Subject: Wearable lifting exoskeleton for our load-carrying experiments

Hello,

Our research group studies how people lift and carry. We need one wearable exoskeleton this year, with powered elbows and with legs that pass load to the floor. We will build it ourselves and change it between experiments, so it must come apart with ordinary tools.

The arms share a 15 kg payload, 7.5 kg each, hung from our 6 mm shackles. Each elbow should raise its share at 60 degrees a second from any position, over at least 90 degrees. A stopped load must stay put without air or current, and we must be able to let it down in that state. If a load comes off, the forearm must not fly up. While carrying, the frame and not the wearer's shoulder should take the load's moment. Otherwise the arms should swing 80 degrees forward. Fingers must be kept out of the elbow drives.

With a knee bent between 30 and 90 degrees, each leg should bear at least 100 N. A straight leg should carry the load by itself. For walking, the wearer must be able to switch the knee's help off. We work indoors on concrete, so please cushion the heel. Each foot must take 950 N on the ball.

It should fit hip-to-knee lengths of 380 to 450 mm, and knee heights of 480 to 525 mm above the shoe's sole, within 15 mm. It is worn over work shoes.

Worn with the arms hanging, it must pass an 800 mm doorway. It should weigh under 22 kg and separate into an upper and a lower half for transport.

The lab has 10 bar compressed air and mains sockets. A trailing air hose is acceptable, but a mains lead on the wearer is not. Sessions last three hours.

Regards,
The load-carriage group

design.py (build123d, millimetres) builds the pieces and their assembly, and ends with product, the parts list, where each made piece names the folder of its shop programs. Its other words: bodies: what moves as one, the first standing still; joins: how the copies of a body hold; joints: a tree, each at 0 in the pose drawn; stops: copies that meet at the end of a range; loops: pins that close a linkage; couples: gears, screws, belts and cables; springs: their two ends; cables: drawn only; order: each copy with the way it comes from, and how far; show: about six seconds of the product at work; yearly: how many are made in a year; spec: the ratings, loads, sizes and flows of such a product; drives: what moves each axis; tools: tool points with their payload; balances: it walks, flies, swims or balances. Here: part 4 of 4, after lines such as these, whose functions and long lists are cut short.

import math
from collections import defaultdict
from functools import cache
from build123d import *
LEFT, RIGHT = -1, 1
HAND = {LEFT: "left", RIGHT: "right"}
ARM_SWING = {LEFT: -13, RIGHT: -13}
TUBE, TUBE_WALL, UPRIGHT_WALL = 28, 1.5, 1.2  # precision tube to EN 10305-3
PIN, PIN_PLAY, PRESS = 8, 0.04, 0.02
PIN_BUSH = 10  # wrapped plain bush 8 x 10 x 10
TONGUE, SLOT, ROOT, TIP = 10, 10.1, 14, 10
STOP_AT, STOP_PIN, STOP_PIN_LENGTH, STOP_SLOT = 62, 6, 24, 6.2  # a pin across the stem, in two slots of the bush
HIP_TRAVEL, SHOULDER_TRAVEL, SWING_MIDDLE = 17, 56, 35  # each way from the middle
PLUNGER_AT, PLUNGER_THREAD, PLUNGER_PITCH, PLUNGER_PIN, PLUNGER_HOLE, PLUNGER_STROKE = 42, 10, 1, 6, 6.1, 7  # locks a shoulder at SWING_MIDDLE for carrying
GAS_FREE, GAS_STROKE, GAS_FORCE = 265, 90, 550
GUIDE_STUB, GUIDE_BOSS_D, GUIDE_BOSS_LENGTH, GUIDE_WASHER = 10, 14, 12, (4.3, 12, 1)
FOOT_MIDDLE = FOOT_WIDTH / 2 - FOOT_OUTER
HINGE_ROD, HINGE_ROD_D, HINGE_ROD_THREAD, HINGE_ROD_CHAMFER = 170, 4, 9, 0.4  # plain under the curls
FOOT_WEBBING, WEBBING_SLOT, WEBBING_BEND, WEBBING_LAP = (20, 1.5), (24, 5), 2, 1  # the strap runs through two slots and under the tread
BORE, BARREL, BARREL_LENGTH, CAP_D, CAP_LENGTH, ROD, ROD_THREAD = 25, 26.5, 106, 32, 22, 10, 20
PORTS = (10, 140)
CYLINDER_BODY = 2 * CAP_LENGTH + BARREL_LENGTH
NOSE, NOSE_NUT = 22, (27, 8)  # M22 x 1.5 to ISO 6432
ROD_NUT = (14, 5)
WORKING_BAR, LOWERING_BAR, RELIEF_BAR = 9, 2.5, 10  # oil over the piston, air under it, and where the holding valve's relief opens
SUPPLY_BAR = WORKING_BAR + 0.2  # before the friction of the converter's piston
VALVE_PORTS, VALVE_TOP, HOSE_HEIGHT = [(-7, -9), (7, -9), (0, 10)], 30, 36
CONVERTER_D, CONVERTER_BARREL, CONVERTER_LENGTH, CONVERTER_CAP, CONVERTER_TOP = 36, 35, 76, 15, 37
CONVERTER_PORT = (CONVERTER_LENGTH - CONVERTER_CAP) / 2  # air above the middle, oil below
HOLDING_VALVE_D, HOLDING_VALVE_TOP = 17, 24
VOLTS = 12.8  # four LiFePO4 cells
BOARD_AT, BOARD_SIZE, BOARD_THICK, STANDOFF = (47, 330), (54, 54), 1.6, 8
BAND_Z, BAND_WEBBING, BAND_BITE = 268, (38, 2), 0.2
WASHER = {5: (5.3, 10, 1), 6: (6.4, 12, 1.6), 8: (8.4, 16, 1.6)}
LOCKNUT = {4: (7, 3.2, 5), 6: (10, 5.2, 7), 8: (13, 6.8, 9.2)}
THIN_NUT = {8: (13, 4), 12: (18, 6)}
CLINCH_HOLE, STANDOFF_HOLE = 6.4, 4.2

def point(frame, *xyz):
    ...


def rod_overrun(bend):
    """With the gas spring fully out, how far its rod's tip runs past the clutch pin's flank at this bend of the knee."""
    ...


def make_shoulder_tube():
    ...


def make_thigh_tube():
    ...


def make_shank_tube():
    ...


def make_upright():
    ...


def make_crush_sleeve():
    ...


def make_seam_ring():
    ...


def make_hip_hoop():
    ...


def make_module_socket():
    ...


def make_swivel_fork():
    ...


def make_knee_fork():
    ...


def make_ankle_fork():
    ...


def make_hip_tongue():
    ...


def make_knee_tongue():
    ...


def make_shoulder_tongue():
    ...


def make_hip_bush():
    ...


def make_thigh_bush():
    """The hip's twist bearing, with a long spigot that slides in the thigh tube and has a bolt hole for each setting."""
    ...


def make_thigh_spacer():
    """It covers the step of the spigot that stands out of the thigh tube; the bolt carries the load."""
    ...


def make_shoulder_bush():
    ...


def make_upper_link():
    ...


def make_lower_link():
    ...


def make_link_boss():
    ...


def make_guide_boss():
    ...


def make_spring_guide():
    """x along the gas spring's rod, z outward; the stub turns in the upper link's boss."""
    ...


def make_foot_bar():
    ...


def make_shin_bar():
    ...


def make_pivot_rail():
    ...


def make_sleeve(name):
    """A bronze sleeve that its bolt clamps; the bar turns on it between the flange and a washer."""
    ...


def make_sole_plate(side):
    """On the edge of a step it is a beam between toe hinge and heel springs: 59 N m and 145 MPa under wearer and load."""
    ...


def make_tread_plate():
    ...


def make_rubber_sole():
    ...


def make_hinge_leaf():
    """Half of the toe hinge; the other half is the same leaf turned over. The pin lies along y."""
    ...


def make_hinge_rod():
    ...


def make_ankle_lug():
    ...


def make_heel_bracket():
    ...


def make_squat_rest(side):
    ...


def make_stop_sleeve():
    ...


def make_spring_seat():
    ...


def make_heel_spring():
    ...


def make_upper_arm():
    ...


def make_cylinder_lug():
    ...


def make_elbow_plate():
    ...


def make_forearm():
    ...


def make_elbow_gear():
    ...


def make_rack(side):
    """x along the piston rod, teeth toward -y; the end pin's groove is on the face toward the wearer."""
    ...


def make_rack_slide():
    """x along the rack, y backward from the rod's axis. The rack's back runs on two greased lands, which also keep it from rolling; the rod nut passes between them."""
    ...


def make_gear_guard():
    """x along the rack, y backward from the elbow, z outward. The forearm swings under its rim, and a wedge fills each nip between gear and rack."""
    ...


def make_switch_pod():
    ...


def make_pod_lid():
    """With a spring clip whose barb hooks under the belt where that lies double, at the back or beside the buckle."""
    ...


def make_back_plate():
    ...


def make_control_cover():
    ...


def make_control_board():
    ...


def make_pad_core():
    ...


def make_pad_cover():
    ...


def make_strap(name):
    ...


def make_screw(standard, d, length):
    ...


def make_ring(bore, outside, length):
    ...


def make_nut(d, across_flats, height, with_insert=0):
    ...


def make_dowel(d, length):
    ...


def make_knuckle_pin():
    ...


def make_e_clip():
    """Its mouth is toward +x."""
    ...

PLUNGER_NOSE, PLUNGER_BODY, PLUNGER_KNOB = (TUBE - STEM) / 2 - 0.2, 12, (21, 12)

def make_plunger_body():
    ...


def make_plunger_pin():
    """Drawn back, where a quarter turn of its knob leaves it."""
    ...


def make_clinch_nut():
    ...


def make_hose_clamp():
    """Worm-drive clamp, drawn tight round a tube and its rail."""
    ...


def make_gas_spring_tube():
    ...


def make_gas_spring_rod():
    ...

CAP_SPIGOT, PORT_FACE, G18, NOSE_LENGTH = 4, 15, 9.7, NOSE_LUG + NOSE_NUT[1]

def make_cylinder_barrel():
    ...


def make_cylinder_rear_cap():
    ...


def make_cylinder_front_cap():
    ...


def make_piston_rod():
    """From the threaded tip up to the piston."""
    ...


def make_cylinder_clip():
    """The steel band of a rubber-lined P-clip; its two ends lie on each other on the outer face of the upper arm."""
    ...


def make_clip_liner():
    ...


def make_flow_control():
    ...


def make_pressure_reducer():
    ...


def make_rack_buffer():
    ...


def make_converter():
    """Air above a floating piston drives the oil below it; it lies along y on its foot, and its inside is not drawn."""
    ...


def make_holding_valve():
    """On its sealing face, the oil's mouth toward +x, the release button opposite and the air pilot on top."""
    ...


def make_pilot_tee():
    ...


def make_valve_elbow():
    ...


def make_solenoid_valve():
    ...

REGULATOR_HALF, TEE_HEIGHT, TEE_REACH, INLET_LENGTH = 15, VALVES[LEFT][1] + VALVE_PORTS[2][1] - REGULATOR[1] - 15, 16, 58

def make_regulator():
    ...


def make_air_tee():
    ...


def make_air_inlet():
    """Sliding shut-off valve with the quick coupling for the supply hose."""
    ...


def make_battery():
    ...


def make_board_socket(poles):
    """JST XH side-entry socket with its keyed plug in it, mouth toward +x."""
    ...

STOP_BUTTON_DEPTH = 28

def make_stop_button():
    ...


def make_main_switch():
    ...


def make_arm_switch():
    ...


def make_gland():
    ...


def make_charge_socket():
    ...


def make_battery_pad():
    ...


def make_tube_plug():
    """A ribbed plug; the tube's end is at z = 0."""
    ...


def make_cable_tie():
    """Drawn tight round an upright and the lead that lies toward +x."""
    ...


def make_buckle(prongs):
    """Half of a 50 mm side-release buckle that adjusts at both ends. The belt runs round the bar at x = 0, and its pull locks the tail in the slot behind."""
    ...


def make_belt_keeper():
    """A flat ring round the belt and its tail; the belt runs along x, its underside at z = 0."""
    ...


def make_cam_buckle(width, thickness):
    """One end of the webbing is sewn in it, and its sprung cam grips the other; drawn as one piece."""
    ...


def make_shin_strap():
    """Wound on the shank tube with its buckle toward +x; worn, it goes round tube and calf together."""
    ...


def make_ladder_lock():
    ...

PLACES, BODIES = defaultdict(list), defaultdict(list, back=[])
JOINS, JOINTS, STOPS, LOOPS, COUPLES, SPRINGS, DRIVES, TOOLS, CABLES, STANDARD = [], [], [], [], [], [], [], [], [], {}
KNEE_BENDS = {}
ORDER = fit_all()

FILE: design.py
def copies(piece, shape):
    return [place * shape for place in PLACES[piece]]


if __name__ == "__main__":
    assembly = Compound(children=[
        *copies("Hip hoop", make_hip_hoop()),  # Hip hoop
        *copies("Module socket", make_module_socket()),  # Module socket
        *copies("Shoulder tube", make_shoulder_tube()),  # Shoulder tube
        *copies("Upright", make_upright()),  # Upright
        *copies("Crush sleeve", make_crush_sleeve()),  # Crush sleeve
        *copies("Seam ring", make_seam_ring()),  # Seam ring
        *copies("Hip bush", make_hip_bush()),  # Hip bush
        *copies("Thigh bush", make_thigh_bush()),  # Thigh bush
        *copies("Thigh spacer", make_thigh_spacer()),  # Thigh spacer
        *copies("Shoulder bush", make_shoulder_bush()),  # Shoulder bush
        *copies("Swivel fork", make_swivel_fork()),  # Swivel fork
        *copies("Hip tongue", make_hip_tongue()),  # Hip tongue
        *copies("Shoulder tongue", make_shoulder_tongue()),  # Shoulder tongue
        *copies("Knee fork", make_knee_fork()),  # Knee fork
        *copies("Knee tongue", make_knee_tongue()),  # Knee tongue
        *copies("Ankle fork", make_ankle_fork()),  # Ankle fork
        *copies("Thigh tube", make_thigh_tube()),  # Thigh tube
        *copies("Shank tube", make_shank_tube()),  # Shank tube
        *copies("Pivot rail", make_pivot_rail()),  # Pivot rail
        *copies("Upper link", make_upper_link()),  # Upper link
        *copies("Lower link", make_lower_link()),  # Lower link
        *copies("Link boss", make_link_boss()),  # Link boss
        *copies("Shin bar", make_shin_bar()),  # Shin bar
        *copies("Foot bar", make_foot_bar()),  # Foot bar
        *copies("Short sleeve", make_sleeve("short_sleeve")),  # Short sleeve
        *copies("Long sleeve", make_sleeve("long_sleeve")),  # Long sleeve
        *copies("Boss sleeve", make_sleeve("boss_sleeve")),  # Boss sleeve
        *copies("Short spring post", make_sleeve("short_spring_post")),  # Short spring post
        *copies("Spring guide", make_spring_guide()),  # Spring guide
        *copies("Guide boss", make_guide_boss()),  # Guide boss
        *copies("Elbow sleeve", make_sleeve("elbow_sleeve")),  # Elbow sleeve
        *copies("Sole plate left", make_sole_plate(LEFT)),  # Sole plate left
        *copies("Sole plate right", make_sole_plate(RIGHT)),  # Sole plate right
        *copies("Tread plate", make_tread_plate()),  # Tread plate
        *copies("Rubber sole", make_rubber_sole()),  # Rubber sole
        *copies("Hinge leaf", make_hinge_leaf()),  # Hinge leaf
        *copies("Hinge rod", make_hinge_rod()),  # Hinge rod
        *copies("Ankle lug", make_ankle_lug()),  # Ankle lug
        *copies("Heel bracket", make_heel_bracket()),  # Heel bracket
        *copies("Squat rest left", make_squat_rest(LEFT)),  # Squat rest left
        *copies("Squat rest right", make_squat_rest(RIGHT)),  # Squat rest right
        *copies("Stop sleeve", make_stop_sleeve()),  # Stop sleeve
        *copies("Spring seat", make_spring_seat()),  # Spring seat
        *copies("Heel spring", make_heel_spring()),  # Heel spring
        *copies("Foot strap", make_strap("foot_strap")),  # Foot strap
        *copies("Heel strap", make_strap("heel_strap")),  # Heel strap
        *copies("Upper arm", make_upper_arm()),  # Upper arm
        *copies("Cylinder lug", make_cylinder_lug()),  # Cylinder lug
        *copies("Elbow plate", make_elbow_plate()),  # Elbow plate
        *copies("Forearm", make_forearm()),  # Forearm
        *copies("Elbow gear", make_elbow_gear()),  # Elbow gear
        *copies("Rack left", make_rack(LEFT)),  # Rack left
        *copies("Rack right", make_rack(RIGHT)),  # Rack right
        *copies("Rack slide", make_rack_slide()),  # Rack slide
        *copies("Gear guard", make_gear_guard()),  # Gear guard
        *copies("Switch pod", make_switch_pod()),  # Switch pod
        *copies("Pod lid", make_pod_lid()),  # Pod lid
        *copies("Back plate", make_back_plate()),  # Back plate
        *copies("Control cover", make_control_cover()),  # Control cover
        *copies("Control board", make_control_board()),  # Control board
        *copies("Pad core", make_pad_core()),  # Pad core
        *copies("Pad cover", make_pad_cover()),  # Pad cover
        *copies("Pad band", make_strap("pad_band")),  # Pad band
        *copies("Yoke", make_strap("yoke")),  # Yoke
        *copies("Carry handle", make_strap("carry_handle")),  # Carry handle
        *copies("Shoulder strap left", make_strap("shoulder_strap_left")),  # Shoulder strap left
        *copies("Shoulder strap right", make_strap("shoulder_strap_right")),  # Shoulder strap right
        *copies("Strap tail left", make_strap("strap_tail_left")),  # Strap tail left
        *copies("Strap tail right", make_strap("strap_tail_right")),  # Strap tail right
        *copies("Belt left", make_strap("belt_left")),  # Belt left
        *copies("Belt right", make_strap("belt_right")),  # Belt right
        *copies("Stop pin", make_dowel(STOP_PIN, STOP_PIN_LENGTH)),  # Stop pin
        *copies("Knuckle pin", make_knuckle_pin()),  # Knuckle pin
        *copies("Plunger body", make_plunger_body()),  # Plunger body
        *copies("Plunger pin", make_plunger_pin()),  # Plunger pin
        *copies("Clutch body", make_plunger_body()),  # Clutch body
        *copies("Clutch pin", make_plunger_pin()),  # Clutch pin
        *copies("Guide washer", make_ring(*GUIDE_WASHER)),  # Guide washer
        *copies("Tube plug", make_tube_plug()),  # Tube plug
        *copies("Cable tie", make_cable_tie()),  # Cable tie
        *copies("Battery pad", make_battery_pad()),  # Battery pad
        *copies("Pin bush", make_ring(PIN + PIN_PLAY, PIN_BUSH + PRESS, TONGUE)),  # Pin bush
        *copies("Hose clamp", make_hose_clamp()),  # Hose clamp
        *copies("Gas spring tube", make_gas_spring_tube()),  # Gas spring tube
        *copies("Gas spring rod", make_gas_spring_rod()),  # Gas spring rod
        *copies("Cylinder barrel", make_cylinder_barrel()),  # Cylinder barrel
        *copies("Cylinder rear cap", make_cylinder_rear_cap()),  # Cylinder rear cap
        *copies("Cylinder front cap", make_cylinder_front_cap()),  # Cylinder front cap
        *copies("Piston rod", make_piston_rod()),  # Piston rod
        *copies("Nose nut", make_nut(NOSE, *NOSE_NUT)),  # Nose nut
        *copies("Cylinder clip", make_cylinder_clip()),  # Cylinder clip
        *copies("Clip liner", make_clip_liner()),  # Clip liner
        *copies("Rack buffer", make_rack_buffer()),  # Rack buffer
        *copies("Flow control", make_flow_control()),  # Flow control
        *copies("Pressure reducer", make_pressure_reducer()),  # Pressure reducer
        *copies("Converter", make_converter()),  # Converter
        *copies("Holding valve", make_holding_valve()),  # Holding valve
        *copies("Pilot tee", make_pilot_tee()),  # Pilot tee
        *copies("Solenoid valve", make_solenoid_valve()),  # Solenoid valve
        *copies("Valve elbow", make_valve_elbow()),  # Valve elbow
        *copies("Regulator", make_regulator()),  # Regulator
        *copies("Air tee", make_air_tee()),  # Air tee
        *copies("Air inlet", make_air_inlet()),  # Air inlet
        *copies("Battery", make_battery()),  # Battery
        *copies("Socket 2 pole", make_board_socket(2)),  # Socket 2 pole
        *copies("Socket 3 pole", make_board_socket(3)),  # Socket 3 pole
        *copies("Socket 4 pole", make_board_socket(4)),  # Socket 4 pole
        *copies("Socket 5 pole", make_board_socket(5)),  # Socket 5 pole
        *copies("Socket 6 pole", make_board_socket(6)),  # Socket 6 pole
        *copies("Stop button", make_stop_button()),  # Stop button
        *copies("Stop button nut", make_nut(16, 19, 3)),  # Stop button nut
        *copies("Main switch", make_main_switch()),  # Main switch
        *copies("Arm switch", make_arm_switch()),  # Arm switch
        *copies("Buckle socket", make_buckle(False)),  # Buckle socket
        *copies("Buckle prongs", make_buckle(True)),  # Buckle prongs
        *copies("Ladder lock", make_ladder_lock()),  # Ladder lock
        *copies("Belt keeper", make_belt_keeper()),  # Belt keeper
        *copies("Band buckle", make_cam_buckle(*BAND_WEBBING)),  # Band buckle
        *copies("Foot buckle", make_cam_buckle(*FOOT_WEBBING)),  # Foot buckle
        *copies("Shin strap", make_shin_strap()),  # Shin strap
        *copies("Button screw M3x6", make_screw("ISO7380", 3, 6)),  # Button screw M3x6
        *copies("Button screw M4x10", make_screw("ISO7380", 4, 10)),  # Button screw M4x10
        *copies("Button screw M4x12", make_screw("ISO7380", 4, 12)),  # Button screw M4x12
        *copies("Button screw M4x6", make_screw("ISO7380", 4, 6)),  # Button screw M4x6
        *copies("Button screw M4x8", make_screw("ISO7380", 4, 8)),  # Button screw M4x8
        *copies("Button screw M5x35", make_screw("ISO7380", 5, 35)),  # Button screw M5x35
        *copies("Button screw M6x12", make_screw("ISO7380", 6, 12)),  # Button screw M6x12
        *copies("Button screw M6x16", make_screw("ISO7380", 6, 16)),  # Button screw M6x16
        *copies("Button screw M6x25", make_screw("ISO7380", 6, 25)),  # Button screw M6x25
        *copies("Button screw M6x35", make_screw("ISO7380", 6, 35)),  # Button screw M6x35
        *copies("Cap screw M3x20", make_screw("ISO4762", 3, 20)),  # Cap screw M3x20
        *copies("Cap screw M8x40", make_screw("ISO4762", 8, 40)),  # Cap screw M8x40
        *copies("Charge socket", make_charge_socket()),  # Charge socket
        *copies("Charge socket nut", make_nut(8, *THIN_NUT[8])),  # Charge socket nut
        *copies("Clinch nut", make_clinch_nut()),  # Clinch nut
        *copies("Countersunk screw M4x8", make_screw("ISO10642", 4, 8)),  # Countersunk screw M4x8
        *copies("Dowel 5x12", make_dowel(5, 12)),  # Dowel 5x12
        *copies("Dowel 8x20", make_dowel(8, 20)),  # Dowel 8x20
        *copies("Gland", make_gland()),  # Gland
        *copies("Gland nut", make_nut(12, *THIN_NUT[12])),  # Gland nut
        *copies("Hex bolt M6x30", make_screw("ISO4017", 6, 30)),  # Hex bolt M6x30
        *copies("Hex bolt M8x16", make_screw("ISO4017", 8, 16)),  # Hex bolt M8x16
        *copies("Hex bolt M8x25", make_screw("ISO4017", 8, 25)),  # Hex bolt M8x25
        *copies("Hex bolt M8x30", make_screw("ISO4017", 8, 30)),  # Hex bolt M8x30
        *copies("Hex bolt M8x35", make_screw("ISO4017", 8, 35)),  # Hex bolt M8x35
        *copies("Hex bolt M8x45", make_screw("ISO4017", 8, 45)),  # Hex bolt M8x45
        *copies("Knuckle clip", make_e_clip()),  # Knuckle clip
        *copies("Locknut M4", make_nut(4, *LOCKNUT[4])),  # Locknut M4
        *copies("Locknut M6", make_nut(6, *LOCKNUT[6])),  # Locknut M6
        *copies("Locknut M8", make_nut(8, *LOCKNUT[8])),  # Locknut M8
        *copies("Rod nut", make_nut(ROD, *ROD_NUT)),  # Rod nut
        *copies("Standoff", make_ring(3, STANDOFF_HOLE, STANDOFF)),  # Standoff
        *copies("Tapping screw 2.9x9.5", make_screw("TAPPING", 2.9, 9.5)),  # Tapping screw 2.9x9.5
        *copies("Thin nut M8", make_nut(8, *THIN_NUT[8])),  # Thin nut M8
        *copies("Washer M5", make_ring(*WASHER[5])),  # Washer M5
        *copies("Washer M6", make_ring(*WASHER[6])),  # Washer M6
        *copies("Washer M8", make_ring(*WASHER[8])),  # Washer M8
    ])


def made(folder, material, finish, **more):
    return {"folder": folder, "material": material, "finish": finish, **more}


def bought(name, material, finish, grams, **more):
    return {"bought": name, "material": material, "finish": finish, "grams": grams, **more}


def thread(male, d, pitch, start, end):
    return {"male": male, "d": d, "pitch": pitch, "from": start, "to": end}


def leg(hand, angles):
    return {f"{hand} {joint}": angle for joint, angle in angles.items()}


def both(angles):
    return {**leg("left", angles), **leg("right", angles)}

def stride(side, swing):
    """A leg with its gas spring fully out, between standing straight (0) and the top of its swing (1)."""
    angles = {joint: start + swing * (STEPPING[joint] - start) for joint, start in STANDING.items()}
    return leg(HAND[side], {**angles, "hip spread": side * angles["hip spread"], "knee": angles["knee"] - KNEE_BENDS[side], "spring guide": rod_overrun(angles["knee"])})


STANDING = {"hip": -8, "knee": 0, "ankle": -27, "toe": 3, "hip twist": 0, "hip spread": 0}  # the knee from straight
STEPPING = {"hip": 30, "knee": 63, "ankle": -25, "toe": 0, "hip twist": 10, "hip spread": 6}
WALK = [(0.5, 0), (1, 0), (0.5, 0.5), (0, 1), (0, 0.5), (0, 0)]
STOP_TORQUES = {"shoulder": 30, "hip spread": 40, "hip twist": 40, "hip": 50, "knee": 50}  # N m of wearer and load against the stops
WEARER, BALL_X = 950, 70  # N of wearer and load on the ball of one foot
STEEL, STRONG_STEEL, ALLOY, BRONZE, CLOTH = "mild steel S235", "structural steel S355", "aluminium 6061-T6", "phosphor bronze", "fabric"
GREY, BLUE_GREY, BLUE, BROWN, BLACK, DRAB = "#8b8980 paint", "#66757f paint", "#2f5a80 paint", "#4d2e1f paint", "#17171a paint", "#74715c paint"
OLIVE, DARK_OLIVE, WEBBING = "#4a5440 fabric", "#1b2016 fabric", "#101012 fabric"
CYLINDER = "air cylinder, double-acting, air-hydro type, bore 25, stroke 80, rod M10x1.25, G1/8 ports, 1.0 MPa"
# It stands rod up, so a grease chamber wets its seal; undamped, it stays cool at a walking pace. It is a wearing part, changed when it has lost a tenth of its force
GAS_SPRING = f"gas spring 8/18, industrial high-cycle type, undamped, with grease chamber for any position, a screwed 10 mm eye on the tube and a plain hardened rod end, {GAS_FREE} long, stroke {GAS_STROKE}, {GAS_FORCE} N"
PLUNGER = "indexing plunger M10x1 with spring and rest position, hardened 6 mm pin, stroke 7"
CLUTCH = f"{PLUNGER}, bright knob"
STOP_BUTTON = "emergency stop button 16 mm, latching, 1 NC, 12 V 3 A"
G18_PITCH = 0.907
G18_MALE = [thread(True, G18, G18_PITCH, [0, 0, 0], [0, 0, -6])]

product = {
    "name": "Wearable lifting and load-support exoskeleton",
    "yearly": 1,
    "balances": True,
    "pieces": {
        "Hip hoop": made("hip_hoop", STEEL, BLUE_GREY),
        "Module socket": made("module_socket", STEEL, BLUE_GREY),
        "Shoulder tube": made("shoulder_tube", STEEL, GREY),
        "Upright": made("upright", STEEL, BLUE_GREY),
        "Crush sleeve": made("crush_sleeve", STEEL, BLUE_GREY),
        "Seam ring": made("seam_ring", STEEL, GREY),
        "Hip bush": made("hip_bush", BRONZE, "bronze"),
        "Shoulder bush": made("shoulder_bush", BRONZE, "bronze"),
        "Swivel fork": made("swivel_fork", "steel C45", "zinc steel"),
        "Hip tongue": made("hip_tongue", "steel C45", "zinc steel"),
        "Shoulder tongue": made("shoulder_tongue", "steel C45", "zinc steel"),
        "Knee fork": made("knee_fork", STRONG_STEEL, GREY),
        "Knee tongue": made("knee_tongue", STRONG_STEEL, GREY),
        "Ankle fork": made("ankle_fork", "steel C45", "zinc steel"),
        "Thigh tube": made("thigh_tube", STEEL, BLUE_GREY),
        "Shank tube": made("shank_tube", STEEL, BLUE),
        "Pivot rail": made("pivot_rail", STEEL, "#5c5c58 paint"),
        "Upper link": made("upper_link", STRONG_STEEL, BROWN),
        "Lower link": made("lower_link", STRONG_STEEL, BROWN),
        "Link boss": made("link_boss", STRONG_STEEL, BROWN),
        "Shin bar": made("shin_bar", ALLOY, BLACK),  # shin bar and foot bar fold freely with the leg and bear only their own weight
        "Foot bar": made("foot_bar", ALLOY, BLACK),
        "Short sleeve": made("short_sleeve", BRONZE, "bronze"),
        "Long sleeve": made("long_sleeve", BRONZE, "bronze"),
        "Boss sleeve": made("boss_sleeve", BRONZE, "bronze"),
        "Short spring post": made("short_spring_post", BRONZE, "bronze"),
        "Spring guide": made("spring_guide", BRONZE, "bronze"),
        "Elbow sleeve": made("elbow_sleeve", BRONZE, "bronze"),
        "Sole plate left": made("sole_plate_left", ALLOY, "aluminium"),
        "Sole plate right": made("sole_plate_right", ALLOY, "aluminium"),
        "Tread plate": made("tread_plate", ALLOY, "aluminium"),
        "Rubber sole": made("rubber_sole", "rubber", "black rubber"),
        "Hinge leaf": made("hinge_leaf", STRONG_STEEL, "zinc steel"),
        "Hinge rod": made("hinge_rod", "steel C45", "zinc steel", threads=[thread(True, HINGE_ROD_D, 0.7, [0, 0, z], [0, 0, z + s * HINGE_ROD_THREAD]) for z, s in ((0, -1), (-HINGE_ROD, 1))]),
        "Ankle lug": made("ankle_lug", STEEL, "brass"),
        "Heel bracket": made("heel_bracket", STEEL, "zinc steel"),
        "Squat rest left": made("squat_rest_left", STEEL, BROWN),
        "Squat rest right": made("squat_rest_right", STEEL, BROWN),
        "Stop sleeve": made("stop_sleeve", STEEL, "zinc steel"),
        "Spring seat": made("spring_seat", "acetal (POM)", "black plastic"),
        "Heel spring": made("heel_spring", "spring steel", "blackened steel"),
        "Foot strap": made("foot_strap", CLOTH, WEBBING),
        "Heel strap": made("heel_strap", CLOTH, WEBBING),
        "Upper arm": made("upper_arm", STEEL, DRAB),
        "Cylinder lug": made("cylinder_lug", STEEL, DRAB),
        "Elbow plate": made("elbow_plate", STEEL, "blackened steel"),
        "Forearm": made("forearm", STEEL, DRAB),
        "Elbow gear": made("elbow_gear", "steel C45", "blackened steel"),
        "Rack left": made("rack_left", "steel C45", "blackened steel"),
        "Rack right": made("rack_right", "steel C45", "blackened steel"),
        "Rack slide": made("rack_slide", BRONZE, "bronze"),
        "Switch pod": made("switch_pod", "PA12", "grey plastic"),
        "Pod lid": made("pod_lid", "PA12", "grey plastic"),
        "Back plate": made("back_plate", "aluminium 5052-H32", BLACK),
        "Control cover": made("control_cover", "PA12", "dark grey plastic"),
        "Control board": made("control_board", "FR4", "green plastic"),
        "Pad core": made("pad_core", "foam", "grey foam"),
        "Pad cover": made("pad_cover", CLOTH, "#1636b4 fabric"),
        "Pad band": made("pad_band", CLOTH, WEBBING),
        "Yoke": made("yoke", CLOTH, OLIVE),
        "Carry handle": made("carry_handle", CLOTH, WEBBING),
        "Shoulder strap left": made("shoulder_strap_left", CLOTH, OLIVE),
        "Shoulder strap right": made("shoulder_strap_right", CLOTH, OLIVE),
        "Strap tail left": made("strap_tail_left", CLOTH, OLIVE),
        "Strap tail right": made("strap_tail_right", CLOTH, OLIVE),
        "Belt left": made("belt_left", CLOTH, DARK_OLIVE),
        "Belt right": made("belt_right", CLOTH, DARK_OLIVE),
        "Guide boss": made("guide_boss", STRONG_STEEL, BROWN),
        "Thigh bush": made("thigh_bush", ALLOY, "aluminium"),  # hard anodised, and greased where the stem turns
        "Thigh spacer": made("thigh_spacer", ALLOY, BLUE_GREY),
        "Gear guard": made("gear_guard", "PETG", "clear"),
        "Stop pin": bought("hardened dowel pin 6 m6 x 24, ISO 8734", "bearing steel 100Cr6", "steel", 5),
        "Knuckle pin": bought("headed hinge pin 8 h8 x 22, hardened, grooved for an E-clip", "steel C45", "steel", 11),
        "Plunger body": bought(PLUNGER, "steel", "zinc steel", 9, threads=[thread(True, PLUNGER_THREAD, PLUNGER_PITCH, [0, 0, 0], [0, 0, -PLUNGER_NOSE])]),
        "Plunger pin": bought(PLUNGER, "steel", "blackened steel", 12),
        "Clutch body": bought(CLUTCH, "steel", "zinc steel", 9, threads=[thread(True, PLUNGER_THREAD, PLUNGER_PITCH, [0, 0, 0], [0, 0, -PLUNGER_NOSE])]),
        "Clutch pin": bought(CLUTCH, "steel", "steel", 12),
        "Guide washer": bought("large washer M4, ISO 7093", "steel", "zinc steel", 0.8),
        "Tube plug": bought(f"ribbed tube plug for {TUBE} x {UPRIGHT_WALL} tube", "LDPE", "black plastic", 3),
        "Cable tie": bought("cable tie 2.5 x 140", "PA6", "#8b8980 plastic", 1),
        "Battery pad": bought("self-adhesive foam pad 40 x 50 x 3", "foam", "grey foam", 1),
        "Pin bush": bought("wrapped plain bush 8 x 10 x 10, PTFE-lined", "bronze", "bronze", 2),
        "Hose clamp": bought("worm-drive hose clamp 25-40, 9 wide, DIN 3017", "stainless steel 304", "stainless steel", 16),
        "Gas spring tube": bought(GAS_SPRING, "steel", "#b8b8b4 paint", 115),
        "Gas spring rod": bought(GAS_SPRING, "steel", "chrome", 62),
        "Cylinder barrel": bought(CYLINDER, "stainless steel 304", "stainless steel", 52),
        "Cylinder rear cap": bought(CYLINDER, "aluminium", "#20242c paint", 52, threads=[thread(False, G18, G18_PITCH, [0, PORT_FACE, -PORTS[0]], [0, PORT_FACE - 7, -PORTS[0]])]),
        "Cylinder front cap": bought(CYLINDER, "aluminium", "#20242c paint", 46,
                                     threads=[thread(False, G18, G18_PITCH, [0, PORT_FACE, -PORTS[1]], [0, PORT_FACE - 7, -PORTS[1]]),
                                              thread(True, NOSE, 1.5, [0, 0, -CYLINDER_BODY], [0, 0, -CYLINDER_BODY - NOSE_LENGTH])]),
        "Piston rod": bought(CYLINDER, "steel C45", "chrome", 120, threads=[thread(True, ROD, 1.25, [0, 0, 0], [0, 0, ROD_THREAD + 6])]),
        "Nose nut": bought("cylinder mounting nut M22x1.5", "steel", "zinc steel", 16, threads=[thread(False, NOSE, 1.5, [0, 0, 0], [0, 0, NOSE_NUT[1]])]),
        "Rod nut": bought("thin nut M10x1.25, JIS B 1181 small series, 14 across flats", "steel", "zinc steel", 4, threads=[thread(False, ROD, 1.25, [0, 0, 0], [0, 0, ROD_NUT[1]])]),
        "Rack buffer": bought("polyurethane buffer plug 9 x 8, 90 Shore A", "rubber", "black rubber", 1),
        "Cylinder clip": bought("steel P-clip 32 mm, two-hole tail", "steel", "zinc steel", 12),
        "Clip liner": bought("slit rubber liner for a P-clip, 26 mm", "rubber", "black rubber", 5),
        "Flow control": bought("flow control elbow G1/8 for air or oil, a locked needle for each way, push-in 6 mm", "brass", "nickel", 22, threads=G18_MALE),
        "Pressure reducer": bought(f"pressure-reducing elbow G1/8 with return check, set to {LOWERING_BAR / 10} MPa, push-in 6 mm", "brass", "nickel", 28, threads=G18_MALE),
        "Converter": bought("air-oil converter with floating piston, bore 32, 34 cm3, 1.0 MPa, with foot and bleed screw, filled with ISO VG 10 oil", "aluminium", "aluminium", 150,
                            threads=[thread(False, d, pitch, [0, s * CONVERTER_PORT, CONVERTER_TOP], [0, s * CONVERTER_PORT, CONVERTER_TOP - 7]) for s, d, pitch in ((1, 5, 0.8), (-1, G18, G18_PITCH))]),
        "Holding valve": bought(f"pilot-operated check valve G1/8 for oil, M5 air pilot, with manual release and {RELIEF_BAR / 10} MPa relief to its inlet, push-in 6 mm", "brass", "nickel", 45,
                                threads=[*G18_MALE, thread(False, 5, 0.8, [0, 0, HOLDING_VALVE_TOP], [0, 0, HOLDING_VALVE_TOP - 6])]),
        "Pilot tee": bought("push-in swivel branch tee M5, 6 mm", "brass", "blue plastic", 7, threads=[thread(True, 5, 0.8, [0, 0, 0], [0, 0, -4])]),
        "Solenoid valve": bought("solenoid valve 5/3 exhaust centre, 12 V 2.5 W, 1.0 MPa, with manual override and silencers", "aluminium", "aluminium", 190,
                                 threads=[thread(False, 5, 0.8, [x, y, VALVE_TOP], [x, y, VALVE_TOP - 6]) for x, y in VALVE_PORTS]),
        "Valve elbow": bought("push-in swivel elbow M5, 6 mm", "brass", "blue plastic", 5, threads=[thread(True, 5, 0.8, [0, 0, 0], [0, 0, -4])]),
        "Regulator": bought(f"miniature filter-regulator G1/8, 1.6 MPa in, set to {SUPPLY_BAR / 10:g} MPa, with gauge and foot", "aluminium", "dark grey plastic", 110,
                            threads=[thread(False, G18, G18_PITCH, [0, s * REGULATOR_HALF, HOSE_HEIGHT], [0, s * (REGULATOR_HALF - 7), HOSE_HEIGHT]) for s in HAND]),
        "Air tee": bought("push-in long branch tee G1/8, 6 mm", "brass", "blue plastic", 20, threads=G18_MALE),
        "Air inlet": bought("sliding shut-off and bleed valve G1/8 with quick coupling for 6 mm hose", "brass", "nickel", 55, threads=G18_MALE),
        "Battery": bought("LiFePO4 battery pack 4S 18650, 12.8 V 1.8 Ah, with protection circuit, balancer and thermistor", "plastic", "blue plastic", 180),
        "Socket 2 pole": bought("JST XH connector, 2 pole, side entry, with plug, 3 A", "plastic", "white plastic", 1),
        "Socket 3 pole": bought("JST XH connector, 3 pole, side entry, with plug, 3 A", "plastic", "white plastic", 1),
        "Socket 4 pole": bought("JST XH connector, 4 pole, side entry, with plug, 3 A", "plastic", "white plastic", 1),
        "Socket 5 pole": bought("JST XH connector, 5 pole, side entry, with plug, 3 A", "plastic", "white plastic", 1),
        "Socket 6 pole": bought("JST XH connector, 6 pole, side entry, with plug, 3 A", "plastic", "white plastic", 1),
        "Stop button": bought(STOP_BUTTON, "plastic", "red plastic", 18, threads=[thread(True, 16, 1, [0, 0, 0], [0, 0, -STOP_BUTTON_DEPTH])]),
        "Stop button nut": bought("panel nut M16x1", "brass", "nickel", 3, threads=[thread(False, 16, 1, [0, 0, 0], [0, 0, 3])]),
        "Main switch": bought("snap-in rocker switch 19 x 13, on-off, 12 V 6 A", "plastic", "black plastic", 5),
        "Arm switch": bought("subminiature rocker switch, (on)-off-(on), 12 V 3 A", "plastic", "black plastic", 2),
        "Buckle socket": bought("side-release buckle 50 mm, adjustable socket half", "acetal (POM)", "black plastic", 18),
        "Buckle prongs": bought("side-release buckle 50 mm, adjustable prong half", "acetal (POM)", "black plastic", 14),
        "Ladder lock": bought("ladder lock 25 mm", "acetal (POM)", "#23261f plastic", 4),
        "Belt keeper": bought("elastic keeper loop for 50 mm webbing", CLOTH, WEBBING, 3),
        "Band buckle": bought("cam buckle 38 mm", "acetal (POM)", "black plastic", 10),
        "Foot buckle": bought("cam buckle 20 mm, 500 N", "acetal (POM)", "black plastic", 6),
        "Shin strap": bought("webbing strap 20 x 500 with cam buckle", CLOTH, WEBBING, 28),
        **STANDARD,
    },
    "bodies": dict(BODIES),
    "joins": JOINS,
    "joints": JOINTS,
    "stops": STOPS,
    "loops": LOOPS,
    "couples": COUPLES,
    "springs": SPRINGS,
    "drives": DRIVES,
    "tools": TOOLS,
    # Air from outside: quick coupling and shut-off > regulator, 0.92 MPa > tee > two 5/3 valves; all is rated 1.0 MPa, and both lines are open to exhaust at rest.
    # Lifting line: air > converter; from there oil > holding valve > hose > flow control > cap end. It lifts 7.5 kg from 0.79 MPa, and holds 1.5 times that before the relief opens.
    # The load stands on bled oil, not on air: it stays where it is stopped, and if it comes off, the forearm rises by half a degree.
    # The needles, 1.6 mm up and 0.9 mm down, give 60 degrees a second under 7.5 kg, also if a hose bursts; a load that is lost while lifting leaves the tip at 0.55 m/s.
    # Lowering line: air > pilot of the holding valve, and reducer, 0.25 MPa > rod end. Lowering 7.5 kg raises the cap end to 0.87 MPa; a forearm can always be raised by hand.
    # One rail, 12.8 V, 0.45 A at most: battery > J1 > 3 A fuse > J2 > main switch > J2 > J3 > 5-core coiled lead > stop button > both rockers, in the hand control.
    # Each hold-to-run rocker feeds, back through J3, the raise or the lower coil of its valve (3-core lead, J4 left, J5 right), 0.22 A each, with a diode across each coil.
    # The stop button cuts all four coils; the valves centre, the converters vent and the holding valves shut. The button on each of those lets its load down, without air or current.
    # The charge socket lies on J2, between the fuse and the main switch, for a 14.6 V 1 A charger.
    "cables": CABLES,
    "order": ORDER,
    "show": [
        {"move": both({"elbow": -30, "shoulder": SWING_MIDDLE - ARM_SWING[LEFT]}), "seconds": 0.8},  # reach
        {"move": both({"shoulder lock": PLUNGER_STROKE}), "seconds": 0.2},
        {"move": both({"elbow": 55}), "seconds": 1.4},  # lift
        {"move": {**stride(LEFT, 0), **stride(RIGHT, 0)}, "seconds": 1},  # rise on the springs
        {"move": both({"knee clutch": PLUNGER_STROKE}), "seconds": 0.2},  # free the knees
        *({"move": {**stride(LEFT, left), **stride(RIGHT, right)}, "seconds": 0.3, "steady": True} for left, right in WALK),
        {"move": both({"shoulder lift": 30, "shoulder lock": 0, "knee clutch": 0}), "seconds": 0.6},
        {"move": {joint["name"]: 0 for joint in JOINTS if "range" in joint}, "seconds": 1.2},  # set down
    ],
    "spec": {"grams": 17000, "volts": VOLTS, "watts": 5,
             "loads": [{"in": "Cylinder barrel-1", "bar": RELIEF_BAR}, *({"joint": drive["joint"], "newton_metres": drive["peak"]} for drive in DRIVES),
                       *({"joint": f"left {joint}", "newton_metres": torque} for joint, torque in STOP_TORQUES.items()),
                       {"on": "Tread plate-1", "newtons": WEARER, "way": [0, 0, -1], "at": point(PLACES["Tread plate"][0], BALL_X, -FOOT_MIDDLE, 0)}],
             "flows": [{"of": "air", "bar": SUPPLY_BAR, "bore": 3, "in": point(PLACES["Air inlet"][0], 0, 0, INLET_LENGTH - 3),
                        "out": point(PLACES["Air tee"][0], TEE_REACH - 3, 0, TEE_HEIGHT)}]},
}
